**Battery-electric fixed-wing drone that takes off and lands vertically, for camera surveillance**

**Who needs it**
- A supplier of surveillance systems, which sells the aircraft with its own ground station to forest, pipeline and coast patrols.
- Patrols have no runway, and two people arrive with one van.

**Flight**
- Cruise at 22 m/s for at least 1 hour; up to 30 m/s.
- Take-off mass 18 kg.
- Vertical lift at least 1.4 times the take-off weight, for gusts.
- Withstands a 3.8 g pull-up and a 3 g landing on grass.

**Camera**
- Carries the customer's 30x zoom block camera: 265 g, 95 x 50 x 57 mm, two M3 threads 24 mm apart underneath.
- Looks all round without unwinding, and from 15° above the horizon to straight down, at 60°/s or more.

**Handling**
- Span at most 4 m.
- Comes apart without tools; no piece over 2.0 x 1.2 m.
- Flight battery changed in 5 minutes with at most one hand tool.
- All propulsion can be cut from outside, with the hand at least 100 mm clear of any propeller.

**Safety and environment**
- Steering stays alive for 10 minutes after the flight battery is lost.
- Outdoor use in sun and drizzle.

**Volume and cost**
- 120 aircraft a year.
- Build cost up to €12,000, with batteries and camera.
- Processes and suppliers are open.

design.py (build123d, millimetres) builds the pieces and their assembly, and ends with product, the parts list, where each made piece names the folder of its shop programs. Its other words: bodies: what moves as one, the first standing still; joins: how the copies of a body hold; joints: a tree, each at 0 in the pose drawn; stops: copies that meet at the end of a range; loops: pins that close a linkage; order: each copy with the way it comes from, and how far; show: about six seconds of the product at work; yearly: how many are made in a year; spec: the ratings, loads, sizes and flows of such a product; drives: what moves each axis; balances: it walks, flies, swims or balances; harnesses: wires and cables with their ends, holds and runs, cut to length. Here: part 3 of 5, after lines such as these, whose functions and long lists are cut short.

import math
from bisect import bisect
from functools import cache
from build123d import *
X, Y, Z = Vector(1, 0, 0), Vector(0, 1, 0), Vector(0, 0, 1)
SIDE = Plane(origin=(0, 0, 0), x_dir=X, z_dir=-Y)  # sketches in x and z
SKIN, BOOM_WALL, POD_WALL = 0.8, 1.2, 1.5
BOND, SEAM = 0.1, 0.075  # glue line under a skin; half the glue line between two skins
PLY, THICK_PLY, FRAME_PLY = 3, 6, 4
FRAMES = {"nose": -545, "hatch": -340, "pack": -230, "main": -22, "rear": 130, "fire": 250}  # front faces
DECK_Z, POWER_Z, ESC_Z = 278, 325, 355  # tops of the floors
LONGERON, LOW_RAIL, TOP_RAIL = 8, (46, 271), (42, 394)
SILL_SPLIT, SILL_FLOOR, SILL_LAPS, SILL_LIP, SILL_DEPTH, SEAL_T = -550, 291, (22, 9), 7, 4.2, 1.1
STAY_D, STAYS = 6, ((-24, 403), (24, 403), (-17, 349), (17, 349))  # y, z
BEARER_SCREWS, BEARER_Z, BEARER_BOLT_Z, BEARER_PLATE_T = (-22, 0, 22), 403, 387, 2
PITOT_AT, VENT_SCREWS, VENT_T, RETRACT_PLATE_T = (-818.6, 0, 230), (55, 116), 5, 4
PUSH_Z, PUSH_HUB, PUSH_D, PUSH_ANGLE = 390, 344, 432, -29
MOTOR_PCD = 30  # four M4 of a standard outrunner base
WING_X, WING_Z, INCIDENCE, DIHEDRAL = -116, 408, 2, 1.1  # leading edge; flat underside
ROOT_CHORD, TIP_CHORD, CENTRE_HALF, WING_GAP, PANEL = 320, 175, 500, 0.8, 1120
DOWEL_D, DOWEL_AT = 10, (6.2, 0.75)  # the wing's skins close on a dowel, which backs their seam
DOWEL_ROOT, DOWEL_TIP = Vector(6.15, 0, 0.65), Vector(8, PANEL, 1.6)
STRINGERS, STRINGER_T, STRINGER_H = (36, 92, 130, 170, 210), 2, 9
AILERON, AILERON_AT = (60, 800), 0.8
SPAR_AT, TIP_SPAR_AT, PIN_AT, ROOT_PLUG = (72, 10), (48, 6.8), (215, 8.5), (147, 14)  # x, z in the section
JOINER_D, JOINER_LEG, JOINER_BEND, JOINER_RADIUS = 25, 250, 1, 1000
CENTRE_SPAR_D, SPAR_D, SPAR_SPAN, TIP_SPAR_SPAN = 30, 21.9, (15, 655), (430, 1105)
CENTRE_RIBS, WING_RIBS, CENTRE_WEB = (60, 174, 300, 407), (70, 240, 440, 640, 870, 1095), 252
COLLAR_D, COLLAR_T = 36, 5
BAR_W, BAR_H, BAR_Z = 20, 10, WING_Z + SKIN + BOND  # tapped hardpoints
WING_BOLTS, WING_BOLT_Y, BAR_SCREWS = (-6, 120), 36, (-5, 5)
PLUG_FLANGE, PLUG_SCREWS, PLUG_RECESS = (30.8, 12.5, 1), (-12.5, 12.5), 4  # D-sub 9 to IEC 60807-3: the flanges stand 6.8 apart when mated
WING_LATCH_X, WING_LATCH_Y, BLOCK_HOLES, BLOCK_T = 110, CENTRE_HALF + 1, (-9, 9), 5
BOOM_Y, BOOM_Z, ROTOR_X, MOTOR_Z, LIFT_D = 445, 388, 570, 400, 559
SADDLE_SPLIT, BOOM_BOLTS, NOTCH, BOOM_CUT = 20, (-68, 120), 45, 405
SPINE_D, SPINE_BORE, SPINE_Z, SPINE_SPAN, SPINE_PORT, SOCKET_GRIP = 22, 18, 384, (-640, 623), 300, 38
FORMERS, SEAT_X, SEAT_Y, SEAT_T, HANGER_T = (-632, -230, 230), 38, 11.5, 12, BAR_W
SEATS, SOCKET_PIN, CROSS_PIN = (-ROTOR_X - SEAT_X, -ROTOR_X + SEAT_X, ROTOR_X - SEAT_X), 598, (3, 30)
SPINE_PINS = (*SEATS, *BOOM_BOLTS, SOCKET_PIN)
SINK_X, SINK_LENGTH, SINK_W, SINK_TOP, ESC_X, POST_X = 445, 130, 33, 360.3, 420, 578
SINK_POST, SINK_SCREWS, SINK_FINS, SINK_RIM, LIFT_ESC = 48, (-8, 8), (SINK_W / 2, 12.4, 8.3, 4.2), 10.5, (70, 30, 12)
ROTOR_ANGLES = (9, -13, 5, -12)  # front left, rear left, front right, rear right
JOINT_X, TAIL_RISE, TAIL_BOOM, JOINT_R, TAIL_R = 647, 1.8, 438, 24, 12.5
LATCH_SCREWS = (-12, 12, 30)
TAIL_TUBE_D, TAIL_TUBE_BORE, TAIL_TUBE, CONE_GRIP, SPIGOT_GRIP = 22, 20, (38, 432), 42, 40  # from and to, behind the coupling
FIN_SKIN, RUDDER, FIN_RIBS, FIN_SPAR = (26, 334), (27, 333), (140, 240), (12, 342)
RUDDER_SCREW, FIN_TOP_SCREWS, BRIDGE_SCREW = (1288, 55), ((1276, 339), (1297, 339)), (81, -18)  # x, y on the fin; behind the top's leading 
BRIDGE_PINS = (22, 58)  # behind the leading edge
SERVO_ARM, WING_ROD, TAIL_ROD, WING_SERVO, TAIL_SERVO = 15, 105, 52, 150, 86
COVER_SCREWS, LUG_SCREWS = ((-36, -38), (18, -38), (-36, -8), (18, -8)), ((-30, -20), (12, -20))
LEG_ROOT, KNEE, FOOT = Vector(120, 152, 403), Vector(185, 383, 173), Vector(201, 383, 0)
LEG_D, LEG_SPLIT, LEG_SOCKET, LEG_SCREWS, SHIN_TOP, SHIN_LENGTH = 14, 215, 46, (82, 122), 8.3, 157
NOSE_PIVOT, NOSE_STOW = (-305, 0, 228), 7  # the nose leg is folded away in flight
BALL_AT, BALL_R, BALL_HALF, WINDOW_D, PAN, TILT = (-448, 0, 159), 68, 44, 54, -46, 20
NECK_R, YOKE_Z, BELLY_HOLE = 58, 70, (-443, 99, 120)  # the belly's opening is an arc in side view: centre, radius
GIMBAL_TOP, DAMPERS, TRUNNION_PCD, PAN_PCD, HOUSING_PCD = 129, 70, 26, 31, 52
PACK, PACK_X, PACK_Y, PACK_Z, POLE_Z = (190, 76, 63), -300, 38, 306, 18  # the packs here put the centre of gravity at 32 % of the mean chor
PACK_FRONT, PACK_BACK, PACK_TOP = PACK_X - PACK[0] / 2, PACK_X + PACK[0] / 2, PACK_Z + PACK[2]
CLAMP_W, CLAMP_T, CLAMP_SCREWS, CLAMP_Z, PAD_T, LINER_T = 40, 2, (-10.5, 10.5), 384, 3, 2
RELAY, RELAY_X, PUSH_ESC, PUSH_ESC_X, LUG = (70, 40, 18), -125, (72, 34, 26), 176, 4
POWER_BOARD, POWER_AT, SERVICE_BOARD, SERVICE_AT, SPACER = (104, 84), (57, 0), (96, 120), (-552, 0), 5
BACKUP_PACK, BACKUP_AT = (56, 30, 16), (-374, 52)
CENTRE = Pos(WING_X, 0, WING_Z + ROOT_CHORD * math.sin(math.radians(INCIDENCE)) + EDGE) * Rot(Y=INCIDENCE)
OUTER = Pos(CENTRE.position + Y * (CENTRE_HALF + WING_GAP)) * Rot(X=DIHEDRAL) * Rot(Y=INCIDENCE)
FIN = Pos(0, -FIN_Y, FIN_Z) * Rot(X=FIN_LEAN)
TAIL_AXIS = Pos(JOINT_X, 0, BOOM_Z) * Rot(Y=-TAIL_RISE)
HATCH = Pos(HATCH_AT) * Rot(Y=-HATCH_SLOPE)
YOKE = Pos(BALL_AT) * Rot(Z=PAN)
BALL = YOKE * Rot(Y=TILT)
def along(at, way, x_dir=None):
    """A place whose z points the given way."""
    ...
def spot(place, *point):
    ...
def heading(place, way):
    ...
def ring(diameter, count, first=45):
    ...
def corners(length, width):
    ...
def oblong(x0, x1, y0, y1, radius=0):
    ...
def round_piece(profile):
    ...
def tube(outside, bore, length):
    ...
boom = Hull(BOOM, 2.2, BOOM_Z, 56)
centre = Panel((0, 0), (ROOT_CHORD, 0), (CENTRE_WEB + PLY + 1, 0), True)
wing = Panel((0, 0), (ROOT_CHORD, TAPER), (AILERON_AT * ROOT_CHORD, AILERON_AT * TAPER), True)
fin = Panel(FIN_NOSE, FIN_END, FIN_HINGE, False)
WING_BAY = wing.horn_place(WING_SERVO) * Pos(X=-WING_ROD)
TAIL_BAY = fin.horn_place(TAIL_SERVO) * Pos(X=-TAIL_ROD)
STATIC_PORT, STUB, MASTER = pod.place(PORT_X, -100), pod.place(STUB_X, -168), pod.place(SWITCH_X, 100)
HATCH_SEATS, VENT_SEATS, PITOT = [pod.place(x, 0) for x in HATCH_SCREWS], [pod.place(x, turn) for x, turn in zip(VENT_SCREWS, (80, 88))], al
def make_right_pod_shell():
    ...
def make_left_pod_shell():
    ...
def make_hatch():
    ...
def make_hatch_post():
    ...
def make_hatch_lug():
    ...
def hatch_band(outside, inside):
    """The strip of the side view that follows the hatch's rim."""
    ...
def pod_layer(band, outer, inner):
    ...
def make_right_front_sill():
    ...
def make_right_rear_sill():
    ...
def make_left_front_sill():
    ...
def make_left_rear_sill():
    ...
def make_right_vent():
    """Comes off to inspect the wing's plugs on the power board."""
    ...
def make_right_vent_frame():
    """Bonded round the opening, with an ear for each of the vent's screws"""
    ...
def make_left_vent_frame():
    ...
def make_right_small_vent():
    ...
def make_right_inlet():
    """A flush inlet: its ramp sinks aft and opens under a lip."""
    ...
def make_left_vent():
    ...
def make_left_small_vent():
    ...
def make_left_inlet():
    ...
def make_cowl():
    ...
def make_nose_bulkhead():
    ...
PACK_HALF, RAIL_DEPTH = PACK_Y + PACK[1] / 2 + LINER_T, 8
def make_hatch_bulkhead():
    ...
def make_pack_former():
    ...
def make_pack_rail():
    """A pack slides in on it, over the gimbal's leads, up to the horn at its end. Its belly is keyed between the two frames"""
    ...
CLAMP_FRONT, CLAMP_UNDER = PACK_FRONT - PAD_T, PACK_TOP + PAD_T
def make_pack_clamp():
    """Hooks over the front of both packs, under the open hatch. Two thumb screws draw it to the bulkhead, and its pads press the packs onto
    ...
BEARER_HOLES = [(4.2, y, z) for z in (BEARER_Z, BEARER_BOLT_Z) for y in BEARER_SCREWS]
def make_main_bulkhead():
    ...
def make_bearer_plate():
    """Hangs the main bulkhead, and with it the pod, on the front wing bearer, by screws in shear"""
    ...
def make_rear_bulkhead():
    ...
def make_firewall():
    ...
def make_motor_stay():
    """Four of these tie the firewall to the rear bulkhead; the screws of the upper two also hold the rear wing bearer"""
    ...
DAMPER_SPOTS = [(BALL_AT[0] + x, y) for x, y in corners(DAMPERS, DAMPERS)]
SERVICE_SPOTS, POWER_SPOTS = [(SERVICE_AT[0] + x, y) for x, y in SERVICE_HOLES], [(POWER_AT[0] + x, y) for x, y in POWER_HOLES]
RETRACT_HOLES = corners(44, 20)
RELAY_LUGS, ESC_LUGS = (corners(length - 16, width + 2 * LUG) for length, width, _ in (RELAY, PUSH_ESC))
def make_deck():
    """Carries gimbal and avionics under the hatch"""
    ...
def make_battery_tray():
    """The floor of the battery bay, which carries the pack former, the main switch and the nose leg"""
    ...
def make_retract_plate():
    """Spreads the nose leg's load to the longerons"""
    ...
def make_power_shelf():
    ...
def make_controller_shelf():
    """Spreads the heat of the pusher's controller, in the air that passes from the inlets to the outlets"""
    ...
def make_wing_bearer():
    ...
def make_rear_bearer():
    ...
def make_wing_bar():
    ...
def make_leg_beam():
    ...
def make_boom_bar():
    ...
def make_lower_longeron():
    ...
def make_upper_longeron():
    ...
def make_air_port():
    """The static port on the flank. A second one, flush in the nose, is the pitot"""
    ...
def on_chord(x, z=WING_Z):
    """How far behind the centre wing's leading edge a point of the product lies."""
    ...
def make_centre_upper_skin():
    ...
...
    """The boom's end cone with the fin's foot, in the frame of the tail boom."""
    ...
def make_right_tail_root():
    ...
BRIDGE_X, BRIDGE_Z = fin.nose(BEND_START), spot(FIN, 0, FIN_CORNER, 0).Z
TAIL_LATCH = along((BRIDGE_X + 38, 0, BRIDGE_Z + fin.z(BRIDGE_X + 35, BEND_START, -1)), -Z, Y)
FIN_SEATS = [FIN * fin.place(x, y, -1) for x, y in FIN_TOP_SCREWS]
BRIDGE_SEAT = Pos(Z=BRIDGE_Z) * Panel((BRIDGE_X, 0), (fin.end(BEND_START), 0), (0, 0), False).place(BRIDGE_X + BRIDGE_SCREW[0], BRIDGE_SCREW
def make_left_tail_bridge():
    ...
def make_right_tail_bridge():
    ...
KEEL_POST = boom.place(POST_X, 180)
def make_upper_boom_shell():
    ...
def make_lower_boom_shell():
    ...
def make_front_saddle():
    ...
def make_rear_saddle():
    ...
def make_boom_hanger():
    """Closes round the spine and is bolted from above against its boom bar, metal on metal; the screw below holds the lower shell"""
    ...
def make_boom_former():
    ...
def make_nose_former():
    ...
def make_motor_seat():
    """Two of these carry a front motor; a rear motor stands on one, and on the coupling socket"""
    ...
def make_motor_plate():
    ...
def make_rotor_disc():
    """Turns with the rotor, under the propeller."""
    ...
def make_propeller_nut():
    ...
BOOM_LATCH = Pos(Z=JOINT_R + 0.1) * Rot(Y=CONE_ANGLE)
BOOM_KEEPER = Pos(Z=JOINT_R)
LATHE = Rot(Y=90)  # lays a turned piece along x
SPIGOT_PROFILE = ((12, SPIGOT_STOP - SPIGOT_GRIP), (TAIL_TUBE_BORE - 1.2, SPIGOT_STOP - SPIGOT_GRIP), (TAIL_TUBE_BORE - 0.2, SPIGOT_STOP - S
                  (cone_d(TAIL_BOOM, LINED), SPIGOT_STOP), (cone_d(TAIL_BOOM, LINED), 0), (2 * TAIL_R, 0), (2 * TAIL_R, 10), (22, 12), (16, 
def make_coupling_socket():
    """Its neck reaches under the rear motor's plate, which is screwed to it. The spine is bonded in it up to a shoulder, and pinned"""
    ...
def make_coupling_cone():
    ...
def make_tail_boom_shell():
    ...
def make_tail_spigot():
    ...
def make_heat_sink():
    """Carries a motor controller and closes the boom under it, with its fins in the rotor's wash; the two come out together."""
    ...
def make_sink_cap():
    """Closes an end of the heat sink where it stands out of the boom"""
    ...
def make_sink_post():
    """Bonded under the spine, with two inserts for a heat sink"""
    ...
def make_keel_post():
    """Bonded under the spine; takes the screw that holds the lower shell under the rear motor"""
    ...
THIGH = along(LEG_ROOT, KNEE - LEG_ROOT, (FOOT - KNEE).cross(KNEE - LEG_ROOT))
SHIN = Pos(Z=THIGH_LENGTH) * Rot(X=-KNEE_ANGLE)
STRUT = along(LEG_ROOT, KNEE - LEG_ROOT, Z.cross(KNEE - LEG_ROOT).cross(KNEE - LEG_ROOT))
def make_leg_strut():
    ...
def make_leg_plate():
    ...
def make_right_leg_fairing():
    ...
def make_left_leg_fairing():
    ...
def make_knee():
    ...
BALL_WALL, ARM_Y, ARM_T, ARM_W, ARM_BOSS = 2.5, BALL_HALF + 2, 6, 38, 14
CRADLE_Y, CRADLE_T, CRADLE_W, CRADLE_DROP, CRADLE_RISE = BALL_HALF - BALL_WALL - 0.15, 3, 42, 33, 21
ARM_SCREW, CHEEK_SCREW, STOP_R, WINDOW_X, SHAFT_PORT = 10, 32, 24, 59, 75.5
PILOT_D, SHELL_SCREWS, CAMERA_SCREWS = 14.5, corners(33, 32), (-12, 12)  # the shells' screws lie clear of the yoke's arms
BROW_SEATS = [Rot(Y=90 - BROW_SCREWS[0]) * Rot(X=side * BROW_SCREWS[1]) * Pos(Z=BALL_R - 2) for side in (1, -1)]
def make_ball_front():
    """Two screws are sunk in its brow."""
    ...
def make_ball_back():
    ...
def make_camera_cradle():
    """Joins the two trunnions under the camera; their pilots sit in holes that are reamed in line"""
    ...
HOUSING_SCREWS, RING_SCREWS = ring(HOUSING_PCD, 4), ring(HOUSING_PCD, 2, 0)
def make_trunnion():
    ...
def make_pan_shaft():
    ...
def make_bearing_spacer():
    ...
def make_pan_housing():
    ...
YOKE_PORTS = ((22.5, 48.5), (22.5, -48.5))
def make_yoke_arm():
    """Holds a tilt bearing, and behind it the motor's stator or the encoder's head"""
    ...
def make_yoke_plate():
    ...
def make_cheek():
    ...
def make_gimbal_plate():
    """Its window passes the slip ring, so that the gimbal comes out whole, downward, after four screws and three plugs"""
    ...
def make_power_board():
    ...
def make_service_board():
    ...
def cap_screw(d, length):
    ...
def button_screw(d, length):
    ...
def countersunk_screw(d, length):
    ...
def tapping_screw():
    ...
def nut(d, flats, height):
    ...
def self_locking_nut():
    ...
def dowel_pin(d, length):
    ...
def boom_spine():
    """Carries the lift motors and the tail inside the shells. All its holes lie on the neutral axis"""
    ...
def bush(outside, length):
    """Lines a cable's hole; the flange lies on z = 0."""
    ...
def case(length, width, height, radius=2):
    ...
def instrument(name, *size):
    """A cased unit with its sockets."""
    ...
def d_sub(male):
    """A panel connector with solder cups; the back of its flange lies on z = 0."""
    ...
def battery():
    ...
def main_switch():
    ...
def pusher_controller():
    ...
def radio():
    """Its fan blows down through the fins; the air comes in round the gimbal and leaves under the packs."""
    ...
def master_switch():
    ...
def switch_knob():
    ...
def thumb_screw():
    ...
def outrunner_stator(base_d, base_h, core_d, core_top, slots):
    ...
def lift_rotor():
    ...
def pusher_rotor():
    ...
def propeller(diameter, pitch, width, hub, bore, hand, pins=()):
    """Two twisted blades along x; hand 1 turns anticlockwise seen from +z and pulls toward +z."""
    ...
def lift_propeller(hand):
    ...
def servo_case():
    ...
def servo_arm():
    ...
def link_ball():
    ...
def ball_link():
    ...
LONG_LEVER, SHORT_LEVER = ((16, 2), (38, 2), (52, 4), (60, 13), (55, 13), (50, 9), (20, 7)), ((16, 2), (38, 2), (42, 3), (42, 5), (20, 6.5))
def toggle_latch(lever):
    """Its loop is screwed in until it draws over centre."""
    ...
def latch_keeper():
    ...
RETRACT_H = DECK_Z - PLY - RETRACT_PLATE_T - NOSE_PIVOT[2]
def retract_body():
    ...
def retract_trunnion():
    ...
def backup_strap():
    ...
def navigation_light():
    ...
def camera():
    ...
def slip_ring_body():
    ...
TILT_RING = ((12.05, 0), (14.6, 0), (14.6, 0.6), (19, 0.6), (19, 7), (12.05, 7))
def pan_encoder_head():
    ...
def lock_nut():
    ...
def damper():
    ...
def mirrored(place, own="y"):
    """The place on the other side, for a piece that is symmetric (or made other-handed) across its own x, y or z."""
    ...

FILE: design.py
def pairs(places, own="y", thickness=0):
    """Places on one side, with their mirror images."""
    others = [mirrored(place * Pos(Z=thickness), "z" if thickness else own) for place in places]
    return places + others if places[0].position.Y < 0 else others + places


def in_bays(wing_places, tail_places, own="y", thickness=0):
    return pairs([OUTER * WING_BAY * p for p in wing_places], own, thickness) + pairs([FIN * TAIL_BAY * p for p in tail_places], own, thickness)


def every_bay(places, own="y"):
    return in_bays(places, places, own)


def on_booms(*places):
    return [Pos(Y=y) * place for y in (-BOOM_Y, BOOM_Y) for place in places]


def on_motors(*places):
    return on_booms(*(Pos(x, 0, MOTOR_Z) * place for x in (-ROTOR_X, ROTOR_X) for place in places))


def on_rotors(z):
    return [place * Rot(Z=angle) for place, angle in zip(on_motors(Pos(Z=z)), ROTOR_ANGLES)]


def ribs_at(frame, stations, thickness=PLY):
    return pairs([frame * Pos(Y=y + thickness) * Rot(X=90) for y in stations], thickness=thickness)


HERE, OVER, ACROSS, SPANWISE = Location(), Rot(X=180), Plane.YZ.location, Rot(X=-90)
PUSHER = Pos(FRAMES["fire"] + 3, 0, PUSH_Z) * ACROSS
PUSH_FACE = PUSH_HUB - FRAMES["fire"] - 3
NOSE_LEG = Pos(NOSE_PIVOT) * Rot(Y=-NOSE_STOW)
GIMBAL = Pos(BALL_AT)
CHEEKS = [YOKE, YOKE * Rot(Z=180)]
ARMS = [side * along((0, ARM_Y, 0), Y, -X) for side in CHEEKS]
TRUNNIONS = [BALL * Rot(X=-90), BALL * Rot(X=90)]
LINK_Y = 3.8
WING_LATCH = along((on_chord(WING_X + WING_LATCH_X), 0, wing.z(WING_LATCH_X, 4, -1)), heading(Rot(Y=-INCIDENCE), -Z), Y)
LATCHES = on_booms(TAIL_AXIS * BOOM_LATCH) + on_booms(TAIL_AXIS * OVER * BOOM_LATCH) + pairs([OUTER * WING_LATCH]) + [TAIL_LATCH]
WING_KEEPER = along((WING_X + WING_LATCH_X, WING_LATCH_Y, WING_Z), -Z, Y)
KEEPERS = on_booms(TAIL_AXIS * BOOM_KEEPER) + on_booms(TAIL_AXIS * OVER * BOOM_KEEPER) + pairs([WING_KEEPER]) + [TAIL_LATCH]
AUTOPILOT, RECEIVER, RADIO, BACKUP, GIMBAL_DRIVER = (Pos(x, y, DECK_Z) for x, y in ((-634, 0), (-686, 0), (-440, -70), BACKUP_AT, (-376, 0)))
PUSH_CONTROLLER, MAIN_SWITCH = Pos(PUSH_ESC_X, 0, ESC_Z), Pos(RELAY_X, 0, DECK_Z)
SINKS = on_booms(*(Rot(Z=turn) * Pos(SINK_X, 0, SINK_TOP) for turn in (180, 0)))
ROOT_SOCKET, ROOT_PIN = CENTRE * along((ROOT_PLUG[0], CENTRE_HALF - PLUG_RECESS, ROOT_PLUG[1]), Y, -X), OUTER * along((ROOT_PLUG[0], PLUG_RECESS, ROOT_PLUG[1]), -Y, X)


def on_wing(x, y):
    """A place on top of the centre wing, z outward."""
    ahead, here, behind = (Vector(on_chord(x, 436) + step, y, centre.z(on_chord(x, 436) + step, 0, 1)) for step in (-1, 0, 1))
    return CENTRE * along(here, (behind - ahead).cross(Y)) * Pos(Z=0.05)


def handed(name, place):
    left, right = pairs([place])
    return {"Left " + name: [left], "Right " + name: [right]}


PLACES = {
    **{name: [HERE] for name in ("Left pod shell", "Right pod shell", "Left vent", "Right vent", "Left vent frame", "Right vent frame", "Left small vent", "Right small vent",
                                 "Left inlet", "Right inlet", "Cowl", "Hatch post", "Hatch lug", "Left front sill", "Right front sill", "Left rear sill", "Right rear sill", "Hatch seal", "Pack clamp")},
    "Hatch": [HATCH], "Hatch screw": HATCH_SEATS, "Hatch insert": [seat * Pos(Z=-POD_WALL - 0.6) for seat in HATCH_SEATS],
    **{name: [Pos(X=x) * ACROSS] for name, x in zip(("Nose bulkhead", "Hatch bulkhead", "Pack former", "Main bulkhead", "Rear bulkhead", "Firewall"), FRAMES.values())},
    "Deck": [Pos(Z=DECK_Z - PLY)], "Battery tray": [Pos(Z=DECK_Z - PLY)], "Power shelf": [Pos(Z=POWER_Z - PLY)], "Controller shelf": [Pos(Z=ESC_Z - PLY)],
    "Lower longeron": pairs([Pos(0, LOW_RAIL[0], LOW_RAIL[1] - LONGERON / 2)]), "Upper longeron": pairs([Pos(0, TOP_RAIL[0], TOP_RAIL[1] - LONGERON / 2)]),
    **{name: [Pos(x, 0, BEARER_Z - BAR_H / 2)] for name, x in zip(("Wing bearer", "Rear bearer"), WING_BOLTS)},
    "Bearer plate": [Pos(X=FRAMES["main"] + FRAME_PLY) * ACROSS], "Bearer screw": [along((FRAMES["main"], y, z), -X) for _, y, z in BEARER_HOLES],
    "Bearer nut": [Pos(FRAMES["main"] + FRAME_PLY + BEARER_PLATE_T, y, BEARER_BOLT_Z) * ACROSS for y in BEARER_SCREWS],
    "Motor stay": [Pos(FRAMES["rear"] + FRAME_PLY, y, z) * ACROSS for y, z in STAYS], "Long stay screw": [along((FRAMES["rear"] - BAR_W, y, z), -X) for y, z in STAYS[:2]],
    "Stay screw": [along((FRAMES["rear"], y, z), -X) for y, z in STAYS[2:]], "Firewall screw": [Pos(FRAMES["fire"] + 3, y, z) * ACROSS for y, z in STAYS],
    "Pusher controller": [PUSH_CONTROLLER], "Controller screw": [PUSH_CONTROLLER * Pos(x, y, 3) for x, y in ESC_LUGS],
    "Main switch": [MAIN_SWITCH], **{name: [MAIN_SWITCH * Pos(x, y, z) for x, y in RELAY_LUGS] for name, z in (("Switch screw", 3), ("Switch nut", -PLY - 2.4))},
    "Master switch": [MASTER], "Switch knob": [MASTER],
    "Air port": [STATIC_PORT, PITOT], "Antenna": [STUB],
    "Vent screw": pairs([seat * Pos(Z=-2) for seat in VENT_SEATS]), "Vent insert": pairs([seat * Pos(Z=-VENT_T - 0.6) for seat in VENT_SEATS]),
    "Battery": pairs([Pos(PACK_X, PACK_Y, PACK_Z)]), "Pack rail": [Pos(Y=y + THICK_PLY / 2) * SIDE.location for y in (-PACK_Y, PACK_Y)],
    "Clamp pad": [Pos(CLAMP_FRONT, 0, PACK_TOP - 11) * ACROSS, Pos(PACK_FRONT + 12, 0, CLAMP_UNDER) * OVER * Rot(Z=90)], "Thumb screw": [along((FRAMES["hatch"] - CLAMP_T, y, CLAMP_Z), -X) for y in CLAMP_SCREWS],
    "Pack liner": pairs([along((FRAMES[name] + FRAME_PLY / 2, PACK_HALF, PACK_Z + PACK[2] / 2), -Y, X) for name in ("hatch", "pack")]),
    "Clamp nut": [Pos(FRAMES["hatch"] + FRAME_PLY, y, CLAMP_Z) * ACROSS for y in CLAMP_SCREWS],
    "Autopilot": [AUTOPILOT], "Satellite receiver": [RECEIVER], "Radio": [RADIO], "Backup battery": [BACKUP], "Backup strap": [Pos(X=BACKUP_AT[0])], "Gimbal controller": [GIMBAL_DRIVER],
    "Service board": [Pos(*SERVICE_AT, DECK_Z + SPACER)], "Power board": [Pos(*POWER_AT, POWER_Z + SPACER)],
    **{name: [Pos(x, y, z + lift) for spots, z in ((SERVICE_SPOTS, DECK_Z), (POWER_SPOTS, POWER_Z)) for x, y in spots] for name, lift in (("Board spacer", 0), ("Board screw", SPACER + 1.6), ("Board nut", -PLY - 2.4))},
    "Retract": [Pos(NOSE_PIVOT)], "Retract trunnion": [NOSE_LEG], "Nose leg": [NOSE_LEG * Pos(X=20) * LATHE],
    "Retract plate": [Pos(NOSE_PIVOT) * Pos(Z=RETRACT_H)], "Retract screw": [Pos(NOSE_PIVOT[0] + x, y, DECK_Z - PLY) for x, y in RETRACT_HOLES],
    "Pusher stator": [PUSHER], "Pusher rotor": [PUSHER], "Pusher screw": [PUSHER * Pos(x, y, -3) * OVER for x, y in ring(MOTOR_PCD, 4)],
    "Pusher propeller": [PUSHER * Pos(Z=PUSH_FACE) * Rot(Z=PUSH_ANGLE)], "Pusher washer": [PUSHER * Pos(Z=PUSH_FACE + 14)], "Pusher nut": [PUSHER * Pos(Z=PUSH_FACE + 16)],
    # Wing
    "Centre upper skin": [CENTRE], "Centre lower skin": [CENTRE], "Centre web": [CENTRE * centre.web_place()],
    "Centre spar": [CENTRE * Pos(SPAR_AT[0], -CENTRE_HALF, SPAR_AT[1]) * SPANWISE],
    "Pod rib": ribs_at(CENTRE, CENTRE_RIBS[:1]), "Bar screw": pairs([Pos(WING_BOLTS[0] + x, CENTRE_RIBS[0] + PLY, BAR_Z + BAR_H / 2) * SPANWISE for x in BAR_SCREWS]),
    "Spar collar": pairs([CENTRE * Pos(SPAR_AT[0], CENTRE_RIBS[0] + y, SPAR_AT[1]) * SPANWISE for y in (-COLLAR_T, PLY)]), "Leg rib": ribs_at(CENTRE, CENTRE_RIBS[1:2], THICK_PLY),
    "Inner centre rib": ribs_at(CENTRE, CENTRE_RIBS[2:-1]), "Outer centre rib": ribs_at(CENTRE, CENTRE_RIBS[-1:], THICK_PLY), "Centre end rib": ribs_at(CENTRE, [CENTRE_HALF - THICK_PLY], THICK_PLY),
    "Wing bar": [Pos(WING_BOLTS[0], 0, BAR_Z)], "Leg beam": [Pos(WING_BOLTS[1], 0, BAR_Z)], "Boom bar": on_booms(*(Pos(x, 0, BAR_Z) for x in BOOM_BOLTS)),
    "Wing bolt": pairs([Pos(x, WING_BOLT_Y, BAR_Z + BAR_H) for x in WING_BOLTS]), "Bolt cover": pairs([on_wing(x, WING_BOLT_Y) for x in WING_BOLTS]),
    "Front saddle": on_booms(HERE), "Rear saddle": on_booms(HERE),
    "Latch block": pairs([place * OVER * Pos(x, 0, SKIN + BOND) * Rot(Z=turn) for place, x, turn in ((WING_KEEPER, -21, 90), (OUTER * WING_LATCH, 21, 90))], "x"),
    **handed("upper skin", OUTER), **handed("lower skin", OUTER), **handed("wing tip", OUTER), **handed("wing servo mount", OUTER * WING_BAY),
    **handed("aileron", OUTER * wing.hinge_place(WING_SERVO)), "Aileron hinge": pairs([OUTER * wing.hinge_place(sum(AILERON) / 2)]),
    "Root rib": ribs_at(OUTER, [0], THICK_PLY), **{f"Rib {k + 1}": ribs_at(OUTER, [y]) for k, y in enumerate(WING_RIBS)},
    "Centre stringer": [CENTRE * Pos(x - STRINGER_T / 2, 0, stringer_top(centre, x, 0)) * ACROSS for x in STRINGERS],
    **{f"Stringer {k + 1}": pairs([OUTER * Pos(X=x - STRINGER_T / 2) * ACROSS], thickness=STRINGER_T) for k, x in enumerate(STRINGERS)},
    "Centre dowel": [CENTRE * Pos(DOWEL_AT[0], 0, DOWEL_AT[1]) * SPANWISE], "Wing dowel": pairs([OUTER * along(DOWEL_ROOT, DOWEL_TIP - DOWEL_ROOT)]),
    "Root socket": pairs([ROOT_SOCKET], "x"), "Root plug": pairs([ROOT_PIN], "x"), "Plug holder": pairs([ROOT_SOCKET, ROOT_PIN], "x"),

    "Plug screw": pairs([half * Pos(x, 0, PLUG_FLANGE[2]) for half in (ROOT_SOCKET, ROOT_PIN) for x in PLUG_SCREWS]),
    "Wing web": pairs([OUTER * wing.web_place()], thickness=PLY),
    "Wing joiner": pairs([Pos(spot(OUTER, SPAR_AT[0], 0, SPAR_AT[1]))], "x"),
    "Wing spar": pairs([Pos(spot(OUTER, SPAR_AT[0], 0, SPAR_AT[1])) * Rot(X=JOINER_BEND) * Pos(Y=SPAR_SPAN[0]) * SPANWISE]),
    "Tip spar": pairs([OUTER * Pos(TIP_SPAR_AT[0], TIP_SPAR_SPAN[0], TIP_SPAR_AT[1]) * SPANWISE]),
    "Incidence pin": pairs([OUTER * Pos(PIN_AT[0], -10, PIN_AT[1]) * SPANWISE]), "Navigation light": pairs([OUTER * LIGHT]),
    # Linkages: left wing, right wing, left fin, right fin
    "Servo": every_bay([HERE], "z"), "Servo arm": every_bay([HERE], "x"),
    "Servo screw": every_bay([Pos(x, y, -1) * OVER for x, y in LUG_SCREWS]), "Cover screw": every_bay([Pos(x, y, -10.4) * OVER for x, y in COVER_SCREWS]),
    "Servo cover A": [OUTER * WING_BAY, FIN * TAIL_BAY], "Servo cover B": [mirrored(OUTER * WING_BAY), mirrored(FIN * TAIL_BAY)],
    "Horn": in_bays(*([Pos(rod, 1, 0) * Rot(X=90)] for rod in (WING_ROD, TAIL_ROD)), thickness=2),
    "Ball link": in_bays(*([Pos(0, LINK_Y, -SERVO_ARM), Pos(rod, LINK_Y, -SERVO_ARM) * Rot(Z=180)] for rod in (WING_ROD, TAIL_ROD))),
    **{name: in_bays(*([Pos(x, LINK_Y + y, -SERVO_ARM) * SPANWISE for x in (0, rod)] for rod in (WING_ROD, TAIL_ROD))) for name, y in (("Link ball", 0), ("Link screw", 2.8))},
    "Wing pushrod": pairs([OUTER * WING_BAY * Pos((WING_ROD + 90) / 2, LINK_Y, -SERVO_ARM) * LATHE]),
    "Tail pushrod": pairs([FIN * TAIL_BAY * Pos((TAIL_ROD + 35) / 2, LINK_Y, -SERVO_ARM) * LATHE]),
    # Booms
    "Upper boom shell": on_booms(HERE), "Lower boom shell": on_booms(HERE), "Boom spine": pairs([Pos(0, BOOM_Y, SPINE_Z)], "z"),
    "Boom hanger": on_booms(*(Pos(x - HANGER_T / 2, 0, SPINE_Z) * ACROSS for x in BOOM_BOLTS)), "Spine bush": pairs([Pos(SPINE_PORT, BOOM_Y + SPINE_D / 2, SPINE_Z) * SPANWISE]),
    "Boom bolt": on_booms(*(Pos(x, 0, BAR_Z + BAR_H) for x in BOOM_BOLTS)), "Keel screw": on_booms(*(Pos(boom.place(x, 180).position) * OVER for x in BOOM_BOLTS)),
    "Spine pin": on_booms(*(Pos(x, -CROSS_PIN[1] / 2, SPINE_Z) * SPANWISE for x in SPINE_PINS)),
    "Nose former": on_booms(Pos(X=FORMERS[0]) * ACROSS), "Boom former": on_booms(*(Pos(X=x) * ACROSS for x in FORMERS[1:])),
    "Motor seat": on_booms(*(Pos(x - SEAT_T / 2, 0, SPINE_Z) * ACROSS for x in SEATS)),
    "Motor plate": on_motors(Pos(Z=-3)), "Plate screw": on_motors(*(Pos(x, y) for x, y in corners(2 * SEAT_X, 2 * SEAT_Y))),
    "Lift stator": on_motors(HERE), "Motor screw": on_motors(*(Pos(x, y, -3) * OVER for x, y in ring(MOTOR_PCD, 4))),
    "Lift rotor": on_rotors(0), "Rotor disc": on_rotors(36), "Propeller nut": on_rotors(51),
    "Anticlockwise propeller": on_rotors(37.5)[::3], "Clockwise propeller": on_rotors(37.5)[1:3],
    "Heat sink": SINKS, "Sink post": [sink * Pos(X=SINK_POST) for sink in SINKS], "Sink cap": [sink * Pos(x, 0, -SINK_TOP) * ACROSS for sink in SINKS for x in (-SINK_LENGTH / 2, SINK_LENGTH / 2 - 2)],
    **{name: [sink * Pos(SINK_POST + x, 0, z) * OVER for sink in SINKS for x in SINK_SCREWS] for name, z in (("Sink insert", 0), ("Sink screw", -1.5))},
    "Keel post": on_booms(HERE), "Post screw": on_booms(KEEL_POST), "Post insert": on_booms(KEEL_POST * Pos(Z=-BOOM_WALL - 0.4)),
    "Motor controller": on_booms(*(Pos(x, 0, SINK_TOP) for x in (-ESC_X, ESC_X))),
    "Coupling socket": on_booms(TAIL_AXIS * LATHE), "Coupling cone": on_booms(TAIL_AXIS * LATHE),
    "Long latch": LATCHES[:2], "Long latch keeper": KEEPERS[:2], "Short latch": LATCHES[2:], "Short latch keeper": KEEPERS[2:],
    "Keeper screw": [keeper * Pos(LATCH_SCREWS[0], 0, 2) for keeper in KEEPERS], "Latch screw": [latch * Pos(x, 0, 2) for latch in LATCHES for x in LATCH_SCREWS[1:]],
    "Latch insert": [TAIL_LATCH * Pos(x, 0, -0.05) for x in LATCH_SCREWS],
    # Tail
    "Tail boom shell": on_booms(TAIL_AXIS, TAIL_AXIS * OVER), "Tail spigot": on_booms(TAIL_AXIS * Pos(X=TAIL_BOOM) * LATHE),
    "Tail tube": on_booms(TAIL_AXIS * Pos(X=TAIL_TUBE[0]) * LATHE), "Spigot bush": on_booms(TAIL_AXIS * Pos(X=TAIL_BOOM + SPIGOT_PROFILE[-1][1]) * LATHE),
    **handed("tail root", Pos(Y=-BOOM_Y) * TAIL_AXIS), **handed("outer fin skin", FIN), **handed("inner fin skin", FIN), **handed("tail servo mount", FIN * TAIL_BAY),
    **handed("ruddervator", FIN * fin.hinge_place(TAIL_SERVO)), "Ruddervator hinge": pairs([FIN * fin.hinge_place(sum(RUDDER) / 2)]),
    "Lower fin rib": ribs_at(FIN, FIN_RIBS[:1]), "Upper fin rib": ribs_at(FIN, FIN_RIBS[1:]), "Fin web": pairs([FIN * fin.web_place()], thickness=PLY),
    "Fin spar": pairs([FIN * along(fin_spar_point(FIN_SPAR[0]), FIN_SPAR_WAY)]),
    "Left tail bridge": [HERE], "Right tail bridge": [HERE], "Bridge pin": [Pos(BRIDGE_X + x, -25, BRIDGE_Z) * SPANWISE for x in BRIDGE_PINS],
    "Tail screw": pairs([FIN * fin.place(*RUDDER_SCREW, 1), *FIN_SEATS]) + [BRIDGE_SEAT],
    # Legs
    "Leg plate": [Pos(LEG_ROOT.X, 0, LEG_ROOT.Z) * Rot(Z=turn) for turn in (180, 0)], "Leg screw": pairs([Pos(LEG_ROOT.X, y, LEG_ROOT.Z) * OVER for y in LEG_SCREWS]),
    "Leg strut": pairs([STRUT]), **handed("leg fairing", THIGH), "Knee": pairs([THIGH], "x"), "Shin": pairs([THIGH * SHIN * Pos(Z=SHIN_TOP)]),
    "Foot": pairs([THIGH * SHIN * Pos(Z=SHIN_TOP + SHIN_LENGTH)]) + [NOSE_LEG * Pos(X=220) * LATHE],
    # Gimbal
    "Gimbal plate": [GIMBAL * Pos(Z=GIMBAL_TOP)], "Damper": [Pos(x, y, DECK_Z) for x, y in DAMPER_SPOTS],
    "Damper screw": [Pos(x, y) * place for place in (Pos(Z=DECK_Z - PLY) * OVER, Pos(Z=DECK_Z + 12)) for x, y in DAMPER_SPOTS],
    "Pan housing": [GIMBAL], **{name: [GIMBAL * Pos(x, y, GIMBAL_TOP + 2) for x, y in spots] for name, spots in (("Housing screw", HOUSING_SCREWS), ("Ring screw", RING_SCREWS))},
    "Pan bearing outer": [GIMBAL * Pos(Z=z) for z in (80, 90)], "Pan bearing inner": [GIMBAL * Pos(Z=z) for z in (80, 90)],
    "Bearing spacer": [GIMBAL * Pos(Z=87)], "Pan stator": [GIMBAL * Pos(Z=97)], "Pan rotor": [GIMBAL * Pos(Z=97)], "Pan encoder head": [GIMBAL * Pos(Z=105)], "Pan encoder ring": [GIMBAL * Pos(Z=105)], "Lock nut": [GIMBAL * Pos(Z=109)],
    "Slip ring": [GIMBAL * Pos(Z=GIMBAL_TOP)], "Slip ring rotor": [GIMBAL * Pos(Z=GIMBAL_TOP - 30)],
    "Pan shaft": [YOKE], "Yoke plate": [YOKE * Pos(Z=YOKE_Z)], "Shaft screw": [YOKE * Pos(x, y, YOKE_Z) * OVER for x, y in ring(PAN_PCD, 4)],
    "Yoke bush": [YOKE * Pos(x, y, YOKE_Z + 3) for x, y in YOKE_PORTS],
    "Yoke arm": ARMS, "Arm screw": [YOKE * Pos(x, y, YOKE_Z + 3) for x, y in corners(2 * ARM_SCREW, 2 * ARM_Y + ARM_T)], "Stop pin": [ARMS[0] * Pos(0, STOP_R, -1.6)],
    "Cheek": CHEEKS, "Cheek screw": [arm * Pos(x, CHEEK_SCREW, ARM_T + 3) for arm in ARMS for x in (-ARM_SCREW, ARM_SCREW)],
    "Tilt bearing outer": [arm * Pos(Z=1) for arm in ARMS], "Tilt bearing inner": [arm * Pos(Z=1) for arm in ARMS],
    **{name: [arm * Pos(Z=ARM_T)] for arm, names in zip(ARMS, (("Tilt stator", "Tilt rotor"), ("Tilt encoder head", "Tilt encoder ring"))) for name in names},
    "Trunnion": TRUNNIONS, "Shell screw": [side * Pos(x, y, BALL_HALF) for side in TRUNNIONS for x, y in SHELL_SCREWS],
    "Trunnion screw": [side * Pos(x, y, CRADLE_Y) for side in TRUNNIONS for x, y in ring(TRUNNION_PCD, 4)],
    "Camera cradle": [BALL], "Camera": [BALL], "Camera screw": [BALL * Pos(x, 0, -CRADLE_DROP) * OVER for x in CAMERA_SCREWS],
    "Ball front": [BALL], "Ball back": [BALL], "Brow screw": [BALL * seat for seat in BROW_SEATS], "Window": [BALL * Pos(X=WINDOW_X) * LATHE],
}
PLACES["Red light"], PLACES["Green light"] = ([place] for place in PLACES.pop("Navigation light"))


def placed(name, piece):
    return [place * piece for place in PLACES[name]]


if __name__ == "__main__":
    assembly = Compound(children=[
        *placed("Left pod shell", make_left_pod_shell()),  # Left pod shell
        *placed("Right pod shell", make_right_pod_shell()),  # Right pod shell
        *placed("Hatch", make_hatch()),  # Hatch
        *placed("Centre upper skin", make_centre_upper_skin()),  # Centre upper skin
        *placed("Centre lower skin", make_centre_lower_skin()),  # Centre lower skin
        *placed("Left upper skin", make_left_upper_skin()),  # Left upper skin
        *placed("Right upper skin", make_right_upper_skin()),  # Right upper skin
        *placed("Left lower skin", make_left_lower_skin()),  # Left lower skin
        *placed("Right lower skin", make_right_lower_skin()),  # Right lower skin
        *placed("Upper boom shell", make_upper_boom_shell()),  # Upper boom shell
        *placed("Lower boom shell", make_lower_boom_shell()),  # Lower boom shell
        *placed("Tail boom shell", make_tail_boom_shell()),  # Tail boom shell
        *placed("Left outer fin skin", make_left_outer_fin_skin()),  # Left outer fin skin
        *placed("Right outer fin skin", make_right_outer_fin_skin()),  # Right outer fin skin
        *placed("Left inner fin skin", make_left_inner_fin_skin()),  # Left inner fin skin
        *placed("Right inner fin skin", make_right_inner_fin_skin()),  # Right inner fin skin
        *placed("Left inlet", make_left_inlet()),  # Left inlet
        *placed("Right inlet", make_right_inlet()),  # Right inlet
        *placed("Left small vent", make_left_small_vent()),  # Left small vent
        *placed("Right small vent", make_right_small_vent()),  # Right small vent
        *placed("Cowl", make_cowl()),  # Cowl
        *placed("Front saddle", make_front_saddle()),  # Front saddle
        *placed("Rear saddle", make_rear_saddle()),  # Rear saddle
        *placed("Left wing tip", make_left_wing_tip()),  # Left wing tip
        *placed("Right wing tip", make_right_wing_tip()),  # Right wing tip
        *placed("Servo cover A", make_servo_cover_a()),  # Servo cover A
        *placed("Servo cover B", make_servo_cover_b()),  # Servo cover B
        *placed("Left tail root", make_left_tail_root()),  # Left tail root
        *placed("Right tail root", make_right_tail_root()),  # Right tail root
        *placed("Left tail bridge", make_left_tail_bridge()),  # Left tail bridge
        *placed("Right tail bridge", make_right_tail_bridge()),  # Right tail bridge
        *placed("Left leg fairing", make_left_leg_fairing()),  # Left leg fairing
        *placed("Right leg fairing", make_right_leg_fairing()),  # Right leg fairing
        *placed("Knee", make_knee()),  # Knee
        *placed("Left vent", make_left_vent()),  # Left vent
        *placed("Right vent", make_right_vent()),  # Right vent
        *placed("Left vent frame", make_left_vent_frame()),  # Left vent frame
        *placed("Right vent frame", make_right_vent_frame()),  # Right vent frame
        *placed("Sink post", make_sink_post()),  # Sink post
        *placed("Keel post", make_keel_post()),  # Keel post
        *placed("Sink cap", make_sink_cap()),  # Sink cap
        *placed("Hatch post", make_hatch_post()),  # Hatch post
        *placed("Hatch lug", make_hatch_lug()),  # Hatch lug
        *placed("Left front sill", make_left_front_sill()),  # Left front sill
        *placed("Right front sill", make_right_front_sill()),  # Right front sill
        *placed("Left rear sill", make_left_rear_sill()),  # Left rear sill
        *placed("Right rear sill", make_right_rear_sill()),  # Right rear sill
        *placed("Left wing servo mount", make_left_wing_servo_mount()),  # Left wing servo mount
        *placed("Right wing servo mount", make_right_wing_servo_mount()),  # Right wing servo mount
        *placed("Left tail servo mount", make_left_tail_servo_mount()),  # Left tail servo mount
        *placed("Right tail servo mount", make_right_tail_servo_mount()),  # Right tail servo mount
        *placed("Ball front", make_ball_front()),  # Ball front
        *placed("Ball back", make_ball_back()),  # Ball back
        *placed("Cheek", make_cheek()),  # Cheek
        *placed("Nose bulkhead", make_nose_bulkhead()),  # Nose bulkhead
        *placed("Hatch bulkhead", make_hatch_bulkhead()),  # Hatch bulkhead
        *placed("Pack former", make_pack_former()),  # Pack former
        *placed("Pack rail", make_pack_rail()),  # Pack rail
        *placed("Main bulkhead", make_main_bulkhead()),  # Main bulkhead
        *placed("Rear bulkhead", make_rear_bulkhead()),  # Rear bulkhead
        *placed("Deck", make_deck()),  # Deck
        *placed("Battery tray", make_battery_tray()),  # Battery tray
        *placed("Power shelf", make_power_shelf()),  # Power shelf
        *placed("Controller shelf", make_controller_shelf()),  # Controller shelf
        *placed("Centre web", make_centre_web()),  # Centre web
        *placed("Leg rib", make_leg_rib()),  # Leg rib
        *placed("Inner centre rib", make_inner_centre_rib()),  # Inner centre rib
        *placed("Outer centre rib", make_outer_centre_rib()),  # Outer centre rib
        *placed("Centre end rib", make_centre_end_rib()),  # Centre end rib
        *placed("Root rib", make_root_rib()),  # Root rib
        *placed("Rib 1", make_rib_1()),  # Rib 1
        *placed("Rib 2", make_rib_2()),  # Rib 2
        *placed("Rib 3", make_rib_3()),  # Rib 3
        *placed("Rib 4", make_rib_4()),  # Rib 4
        *placed("Rib 5", make_rib_5()),  # Rib 5
        *placed("Rib 6", make_rib_6()),  # Rib 6
        *placed("Wing web", make_wing_web()),  # Wing web
        *placed("Centre stringer", make_centre_stringer()),  # Centre stringer
        *placed("Stringer 1", make_stringer_1()),  # Stringer 1
        *placed("Stringer 2", make_stringer_2()),  # Stringer 2
        *placed("Stringer 3", make_stringer_3()),  # Stringer 3
        *placed("Stringer 4", make_stringer_4()),  # Stringer 4
        *placed("Stringer 5", make_stringer_5()),  # Stringer 5
        *placed("Centre dowel", make_centre_dowel()),  # Centre dowel
        *placed("Wing dowel", make_wing_dowel()),  # Wing dowel
        *placed("Plug holder", make_plug_holder()),  # Plug holder
        *placed("Nose former", make_nose_former()),  # Nose former
        *placed("Boom former", make_boom_former()),  # Boom former
        *placed("Lower fin rib", make_lower_fin_rib()),  # Lower fin rib
        *placed("Upper fin rib", make_upper_fin_rib()),  # Upper fin rib
        *placed("Fin web", make_fin_web()),  # Fin web
        *placed("Lower longeron", make_lower_longeron()),  # Lower longeron
        *placed("Upper longeron", make_upper_longeron()),  # Upper longeron
        *placed("Left aileron", make_left_aileron()),  # Left aileron
        *placed("Right aileron", make_right_aileron()),  # Right aileron
        *placed("Left ruddervator", make_left_ruddervator()),  # Left ruddervator
        *placed("Right ruddervator", make_right_ruddervator()),  # Right ruddervator
        *placed("Aileron hinge", make_aileron_hinge()),  # Aileron hinge
        *placed("Ruddervator hinge", make_ruddervator_hinge()),  # Ruddervator hinge
        *placed("Firewall", make_firewall()),  # Firewall
        *placed("Wing bearer", make_wing_bearer()),  # Wing bearer
        *placed("Rear bearer", make_rear_bearer()),  # Rear bearer
        *placed("Bearer plate", make_bearer_plate()),  # Bearer plate
        *placed("Motor stay", make_motor_stay()),  # Motor stay
        *placed("Pack clamp", make_pack_clamp()),  # Pack clamp
        *placed("Wing bar", make_wing_bar()),  # Wing bar
        *placed("Boom bar", make_boom_bar()),  # Boom bar
        *placed("Retract plate", make_retract_plate()),  # Retract plate
        *placed("Latch block", make_latch_block()),  # Latch block
        *placed("Air port", make_air_port()),  # Air port
        *placed("Horn", make_horn()),  # Horn
        *placed("Boom hanger", make_boom_hanger()),  # Boom hanger
        *placed("Motor seat", make_motor_seat()),  # Motor seat
        *placed("Gimbal plate", make_gimbal_plate()),  # Gimbal plate
        *placed("Pan housing", make_pan_housing()),  # Pan housing
        *placed("Bearing spacer", make_bearing_spacer()),  # Bearing spacer
        *placed("Pan shaft", make_pan_shaft()),  # Pan shaft
        *placed("Yoke plate", make_yoke_plate()),  # Yoke plate
        *placed("Yoke arm", make_yoke_arm()),  # Yoke arm
        *placed("Trunnion", make_trunnion()),  # Trunnion
        *placed("Propeller nut", make_propeller_nut()),  # Propeller nut
        *placed("Motor plate", make_motor_plate()),  # Motor plate
        *placed("Rotor disc", make_rotor_disc()),  # Rotor disc
        *placed("Wing joiner", make_wing_joiner()),  # Wing joiner
        *placed("Pod rib", make_pod_rib()),  # Pod rib
        *placed("Spar collar", make_spar_collar()),  # Spar collar
        *placed("Leg beam", make_leg_beam()),  # Leg beam
        *placed("Tail spigot", make_tail_spigot()),  # Tail spigot
        *placed("Coupling socket", make_coupling_socket()),  # Coupling socket
        *placed("Coupling cone", make_coupling_cone()),  # Coupling cone
        *placed("Heat sink", make_heat_sink()),  # Heat sink
        *placed("Camera cradle", make_camera_cradle()),  # Camera cradle
        *placed("Leg strut", make_leg_strut()),  # Leg strut
        *placed("Leg plate", make_leg_plate()),  # Leg plate
        *placed("Power board", make_power_board()),  # Power board
        *placed("Service board", make_service_board()),  # Service board
        *placed("Hatch screw", button_screw(3, 6)),  # Hatch screw
        *placed("Hatch insert", round_piece(oblong(3, 4, -4, 0))),  # Hatch insert
        *placed("Antenna", round_piece(((0, -9), (6.3, -9), (6.3, 0), (14, 0), (14, 4), (11, 5), (11, 14), (13, 15), (13, 21, 2), (0, 21)))),  # Antenna
        *placed("Battery", battery()),  # Battery
        *placed("Clamp pad", case(CLAMP_W, 15, PAD_T)),  # Clamp pad
        *placed("Pack liner", case(FRAME_PLY, 52, LINER_T, 1)),  # Pack liner
        *placed("Thumb screw", thumb_screw()),  # Thumb screw
        *placed("Clamp nut", nut(4, 7, 3.2)),  # Clamp nut
        *placed("Main switch", main_switch()),  # Main switch
        *placed("Switch screw", button_screw(3, 10)),  # Switch screw
        *placed("Switch nut", nut(3, 5.5, 2.4)),  # Switch nut
        *placed("Master switch", master_switch()),  # Master switch
        *placed("Switch knob", switch_knob()),  # Switch knob
        *placed("Hatch seal", pod_layer(hatch_band(-0.5, 0.5 - SILL_LIP), POD_WALL - 0.5, POD_WALL + SEAL_T - 0.05)),  # Hatch seal
        *placed("Bearer screw", button_screw(4, 16)),  # Bearer screw
        *placed("Bearer nut", nut(4, 7, 3.2)),  # Bearer nut
        *placed("Long stay screw", cap_screw(3, 30)),  # Long stay screw
        *placed("Stay screw", button_screw(3, 10)),  # Stay screw
        *placed("Firewall screw", button_screw(3, 10)),  # Firewall screw
        *placed("Pusher controller", pusher_controller()),  # Pusher controller
        *placed("Controller screw", button_screw(3, 6)),  # Controller screw
        *placed("Backup strap", backup_strap()),  # Backup strap
        *placed("Link ball", link_ball()),  # Link ball
        *placed("Autopilot", instrument("Autopilot", 40, 62, 16, 4)),  # Autopilot
        *placed("Satellite receiver", instrument("Satellite receiver", 38, 38, 13, 10)),  # Satellite receiver
        *placed("Radio", radio()),  # Radio
        *placed("Backup battery", case(*BACKUP_PACK)),  # Backup battery
        *placed("Gimbal controller", instrument("Gimbal controller", 34, 56, 10)),  # Gimbal controller
        *placed("Board spacer", tube(6, 3.2, SPACER)),  # Board spacer
        *placed("Board screw", button_screw(3, 14)),  # Board screw
        *placed("Board nut", nut(3, 5.5, 2.4)),  # Board nut
        *placed("Retract", retract_body()),  # Retract
        *placed("Retract trunnion", retract_trunnion()),  # Retract trunnion
        *placed("Nose leg", tube(LEG_D, LEG_D - 2, 200)),  # Nose leg
        *placed("Retract screw", button_screw(3, 8)),  # Retract screw
        *placed("Pusher stator", outrunner_stator(46, 18, 40, 66, 12)),  # Pusher stator
        *placed("Pusher rotor", pusher_rotor()),  # Pusher rotor
        *placed("Pusher screw", button_screw(4, 8)),  # Pusher screw
        *placed("Pusher propeller", propeller(PUSH_D, 305, 42, (28, 14), 10.1, -1)),  # Pusher propeller
        *placed("Pusher washer", tube(20, 10.5, 2)),  # Pusher washer
        *placed("Pusher nut", self_locking_nut()),  # Pusher nut
        *placed("Centre spar", tube(CENTRE_SPAR_D, JOINER_D + 0.2, 2 * CENTRE_HALF)),  # Centre spar
        *placed("Wing bolt", cap_screw(6, 20)),  # Wing bolt
        *placed("Wing spar", tube(SPAR_D, 20, SPAR_SPAN[1] - SPAR_SPAN[0])),  # Wing spar
        *placed("Tip spar", tube(12, 10, TIP_SPAR_SPAN[1] - TIP_SPAR_SPAN[0])),  # Tip spar
        *placed("Boom spine", boom_spine()),  # Boom spine
        *placed("Spine pin", dowel_pin(*CROSS_PIN)),  # Spine pin
        *placed("Tail tube", tube(TAIL_TUBE_D, TAIL_TUBE_BORE, TAIL_TUBE[1] - TAIL_TUBE[0])),  # Tail tube
        *placed("Incidence pin", dowel_pin(8, 20)),  # Incidence pin
        *placed("Root socket", d_sub(False)),  # Root socket
        *placed("Root plug", d_sub(True)),  # Root plug
        *placed("Plug screw", tapping_screw()),  # Plug screw
        *placed("Tail screw", tapping_screw()),  # Tail screw
        *placed("Brow screw", tapping_screw()),  # Brow screw
        *placed("Red light", navigation_light()),  # Red light
        *placed("Green light", navigation_light()),  # Green light
        *placed("Servo", servo_case()),  # Servo
        *placed("Servo arm", servo_arm()),  # Servo arm
        *placed("Servo screw", tapping_screw()),  # Servo screw
        *placed("Cover screw", tapping_screw()),  # Cover screw
        *placed("Ball link", ball_link()),  # Ball link
        *placed("Link screw", cap_screw(2, 8)),  # Link screw
        *placed("Wing pushrod", round_piece(oblong(0, 3, -90, 0))),  # Wing pushrod
        *placed("Tail pushrod", round_piece(oblong(0, 3, -35, 0))),  # Tail pushrod
        *placed("Boom bolt", cap_screw(5, 20)),  # Boom bolt
        *placed("Keel screw", cap_screw(5, 8)),  # Keel screw
        *placed("Plate screw", button_screw(3, 8)),  # Plate screw
        *placed("Lift stator", outrunner_stator(58, 7, 51, 31, 18)),  # Lift stator
        *placed("Motor screw", button_screw(4, 8)),  # Motor screw
        *placed("Lift rotor", lift_rotor()),  # Lift rotor
        *placed("Anticlockwise propeller", lift_propeller(1)),  # Anticlockwise propeller
        *placed("Clockwise propeller", lift_propeller(-1)),  # Clockwise propeller
        *placed("Motor controller", case(*LIFT_ESC)),  # Motor controller
        *placed("Long latch", toggle_latch(LONG_LEVER)),  # Long latch
        *placed("Short latch", toggle_latch(SHORT_LEVER)),  # Short latch
        *placed("Long latch keeper", latch_keeper()),  # Long latch keeper
        *placed("Short latch keeper", latch_keeper()),  # Short latch keeper
        *placed("Latch screw", button_screw(3, 8)),  # Latch screw
        *placed("Keeper screw", button_screw(3, 6)),  # Keeper screw
        *placed("Sink screw", button_screw(3, 6)),  # Sink screw
        *placed("Vent screw", button_screw(3, 8)),  # Vent screw
        *placed("Bar screw", button_screw(4, 10)),  # Bar screw
        *placed("Vent insert", round_piece(oblong(3, 4, -5.7, 0))),  # Vent insert
        *placed("Sink insert", round_piece(oblong(3, 4, -5.7, 0))),  # Sink insert
        *placed("Post insert", round_piece(oblong(3, 4, -5.7, 0))),  # Post insert
        *placed("Post screw", cap_screw(3, 8)),  # Post screw
        *placed("Latch insert", round_piece(oblong(3, 4, -5.7, 0))),  # Latch insert
        *placed("Bolt cover", round_piece(oblong(0, 18, 0, 0.2))),  # Bolt cover
        *placed("Spine bush", bush(10, 2.5)),  # Spine bush
        *placed("Spigot bush", bush(12, 3)),  # Spigot bush
        *placed("Yoke bush", bush(5, 3.2)),  # Yoke bush
        *placed("Fin spar", tube(8, 6, 336)),  # Fin spar
        *placed("Bridge pin", dowel_pin(5, 50)),  # Bridge pin
        *placed("Leg screw", button_screw(5, 16)),  # Leg screw
        *placed("Shin", tube(LEG_D, LEG_D - 2, SHIN_LENGTH)),  # Shin
        *placed("Foot", round_piece(((0, -12), (LEG_D - 2.1, -12), (LEG_D - 2.1, 0), (LEG_D, 0), (LEG_D, 8, 2), (0, 8)))),  # Foot
        *placed("Damper", damper()),  # Damper
        *placed("Damper screw", button_screw(3, 6)),  # Damper screw

        *placed("Housing screw", button_screw(3, 8)),  # Housing screw
        *placed("Pan bearing outer", tube(32, 24.2, 7)),  # Pan bearing outer
        *placed("Pan bearing inner", tube(23.8, 20, 7)),  # Pan bearing inner
        *placed("Pan stator", tube(40, 27.6, 8)),  # Pan stator
        *placed("Pan rotor", round_piece(((20.05, 0), (23.4, 0), (23.4, 0.6), (27, 0.6), (27, 8), (20.05, 8)))),  # Pan rotor
        *placed("Pan encoder head", pan_encoder_head()),  # Pan encoder head
        *placed("Pan encoder ring", tube(27, 20.05, 4)),  # Pan encoder ring
        *placed("Lock nut", lock_nut()),  # Lock nut
        *placed("Slip ring", slip_ring_body()),  # Slip ring
        *placed("Slip ring rotor", round_piece(((0, 0), (13.9, 0), (13.9, 5), (7, 5), (7, 17.5), (0, 17.5)))),  # Slip ring rotor
        *placed("Shaft screw", button_screw(3, 8)),  # Shaft screw
        *placed("Arm screw", button_screw(3, 10)),  # Arm screw
        *placed("Stop pin", dowel_pin(3, 8)),  # Stop pin
        *placed("Cheek screw", button_screw(3, 8)),  # Cheek screw
        *placed("Tilt bearing outer", tube(21, 15.3, 5)),  # Tilt bearing outer
        *placed("Tilt bearing inner", tube(14.9, 12, 5)),  # Tilt bearing inner
        *placed("Tilt stator", tube(32, 19.6, 7)),  # Tilt stator
        *placed("Tilt rotor", round_piece(TILT_RING)),  # Tilt rotor
        *placed("Tilt encoder head", tube(32, 19.6, 7)),  # Tilt encoder head
        *placed("Tilt encoder ring", round_piece(TILT_RING)),  # Tilt encoder ring
        *placed("Shell screw", countersunk_screw(3, 6)),  # Shell screw
        *placed("Trunnion screw", countersunk_screw(3, 8)),  # Trunnion screw
        *placed("Ring screw", button_screw(3, 8)),  # Ring screw
        *placed("Camera", camera()),  # Camera
        *placed("Camera screw", button_screw(3, 6)),  # Camera screw
        *placed("Window", round_piece(oblong(0, WINDOW_D, 0, 2))),  # Window
    ])


# ---------------------------------------------------------------- Parts list

GREY = "#8b9a9e paint"


def made(material, finish, *names):
    return {name: {"folder": name.lower().replace(" ", "_"), "material": material, "finish": finish} for name in names}


def standard(size, *names):
    return {name: {"bought": size} for name in names}


def unit(name, material, finish, grams, threads=()):
    return {"bought": name, "material": material, "finish": finish, "grams": grams, **({"threads": list(threads)} if threads else {})}


def thread(d, pitch, start, way, length, male=False):
    return {"male": male, "d": d, "pitch": pitch, "from": Vector(start), "to": Vector(start) + way * length}


def carbon_tube(outside, bore, length, grade=""):
    grams = round(math.pi / 4 * (outside ** 2 - bore ** 2) * length * 0.00155, 1)
    return unit(f"roll-wrapped, ground carbon fibre tube {outside} x {bore} x {length}{grade}", "carbon fibre", "#25282b plastic", grams)


STIFF = ", high modulus, 190 GPa"
LIFT_MOTOR = "brushless outrunner motor 6218, 170 rpm/V, 44.4 V 1500 W, on two shielded ball bearings"
PUSH_MOTOR = "brushless outrunner motor 5070, 190 rpm/V, 44.4 V 2500 W, on two shielded ball bearings"
SERVO = "digital wing servo 36 x 15 x 33, 7.4 V, 2 N m, 2.5 A at stall, steel gears 300:1, sealed"
RETRACT = "electric retract actuator for 25 kg aircraft, 7.4 V, 97 degrees, with a down stop and locks that hold 30 N m"
MASTER_SWITCH = "sealed rotary switch 16, three positions with detents: off, standby, fly"
PAN_MOTOR, TILT_MOTOR = "frameless gimbal motor 40 x 8, 12 V 8 W", "frameless gimbal motor 32 x 7, 12 V 6 W"
PAN_ENCODER, TILT_ENCODER = "magnetic ring encoder 20 bore, 5 V, PWM output", "magnetic ring encoder 12 bore, 5 V, PWM output"
SLIP_RING, BALL_LINK = "capsule slip ring 12.5, 18 circuits 2 A", "ball link M3, 2 bore"
BASE_THREADS = [thread(4, 0.7, (x, y, 0), Z, 6.5) for x, y in ring(MOTOR_PCD, 4)]
BLACK = "black plastic"

# Machine screws are ordered with a nylon locking patch (DIN 267-28), as liquid thread-locker crazes the skins; the list names the plain sizes
PIECES = {
    **made("PC", GREY, "Left pod shell", "Right pod shell", "Hatch", "Centre upper skin", "Centre lower skin", "Left upper skin", "Right upper skin", "Left lower skin",
           "Right lower skin", "Upper boom shell", "Lower boom shell", "Tail boom shell", "Left outer fin skin", "Right outer fin skin", "Left inner fin skin",
           "Right inner fin skin"),
    **made("ASA", GREY, "Left inlet", "Right inlet", "Left small vent", "Right small vent", "Cowl", "Front saddle", "Rear saddle", "Left wing tip", "Right wing tip",
           "Servo cover A", "Servo cover B", "Left tail root", "Right tail root", "Left tail bridge", "Right tail bridge", "Left leg fairing", "Right leg fairing",
           "Knee"),
    **made("ASA", "black plastic", "Left vent", "Right vent", "Left vent frame", "Right vent frame", "Sink post", "Keel post", "Sink cap", "Hatch post", "Hatch lug", "Left wing servo mount",
           "Right wing servo mount", "Left tail servo mount", "Right tail servo mount", "Plug holder", "Left front sill", "Right front sill", "Left rear sill", "Right rear sill"),
    **made("ASA", "#dfe4df plastic", "Ball front", "Ball back", "Cheek"),
    **made("plywood", "plywood", "Nose bulkhead", "Hatch bulkhead", "Main bulkhead", "Rear bulkhead", "Deck", "Battery tray", "Power shelf",
           "Centre web", "Leg rib", "Inner centre rib", "Outer centre rib", "Centre end rib", "Root rib", "Rib 1", "Rib 2", "Rib 3", "Rib 4", "Rib 5", "Rib 6", "Wing web",
           "Nose former", "Boom former", "Lower fin rib", "Upper fin rib", "Fin web", "Centre stringer", "Stringer 1", "Stringer 2", "Stringer 3", "Stringer 4", "Stringer 5",
           "Pack former", "Pack rail"),
    **made("spruce", "spruce", "Lower longeron", "Upper longeron", "Centre dowel", "Wing dowel"),
    **made("spruce", GREY, "Left aileron", "Right aileron", "Left ruddervator", "Right ruddervator"),
    **made("fabric", "#8b9a9e fabric", "Aileron hinge", "Ruddervator hinge"),
    **made("aluminium 6061-T6", "aluminium", "Firewall", "Wing bearer", "Rear bearer", "Wing bar", "Boom bar", "Retract plate", "Latch block", "Air port", "Horn",
           "Gimbal plate", "Pan housing", "Bearing spacer", "Pan shaft", "Yoke plate", "Yoke arm", "Trunnion", "Camera cradle",
           "Controller shelf", "Motor stay", "Bearer plate"),
    **made("aluminium 6061-T6", "grey anodised aluminium", "Boom hanger", "Motor seat", "Spar collar", "Propeller nut"),  # these meet carbon
    **made("aluminium 5052-H32", "aluminium", "Pack clamp"),
    **made("aluminium 6061-T6", "black anodised aluminium", "Motor plate", "Rotor disc"),
    **made("aluminium 7075-T6", "aluminium", "Leg beam"),
    **made("aluminium 7075-T6", "grey anodised aluminium", "Coupling socket", "Coupling cone", "Wing joiner", "Pod rib", "Tail spigot"),
    **made("aluminium 6063-T6", "grey anodised aluminium", "Heat sink"),
    **made("alloy steel 42CrMo4", GREY, "Leg strut", "Leg plate"),
    **made("FR4", "green plastic", "Power board", "Service board"),
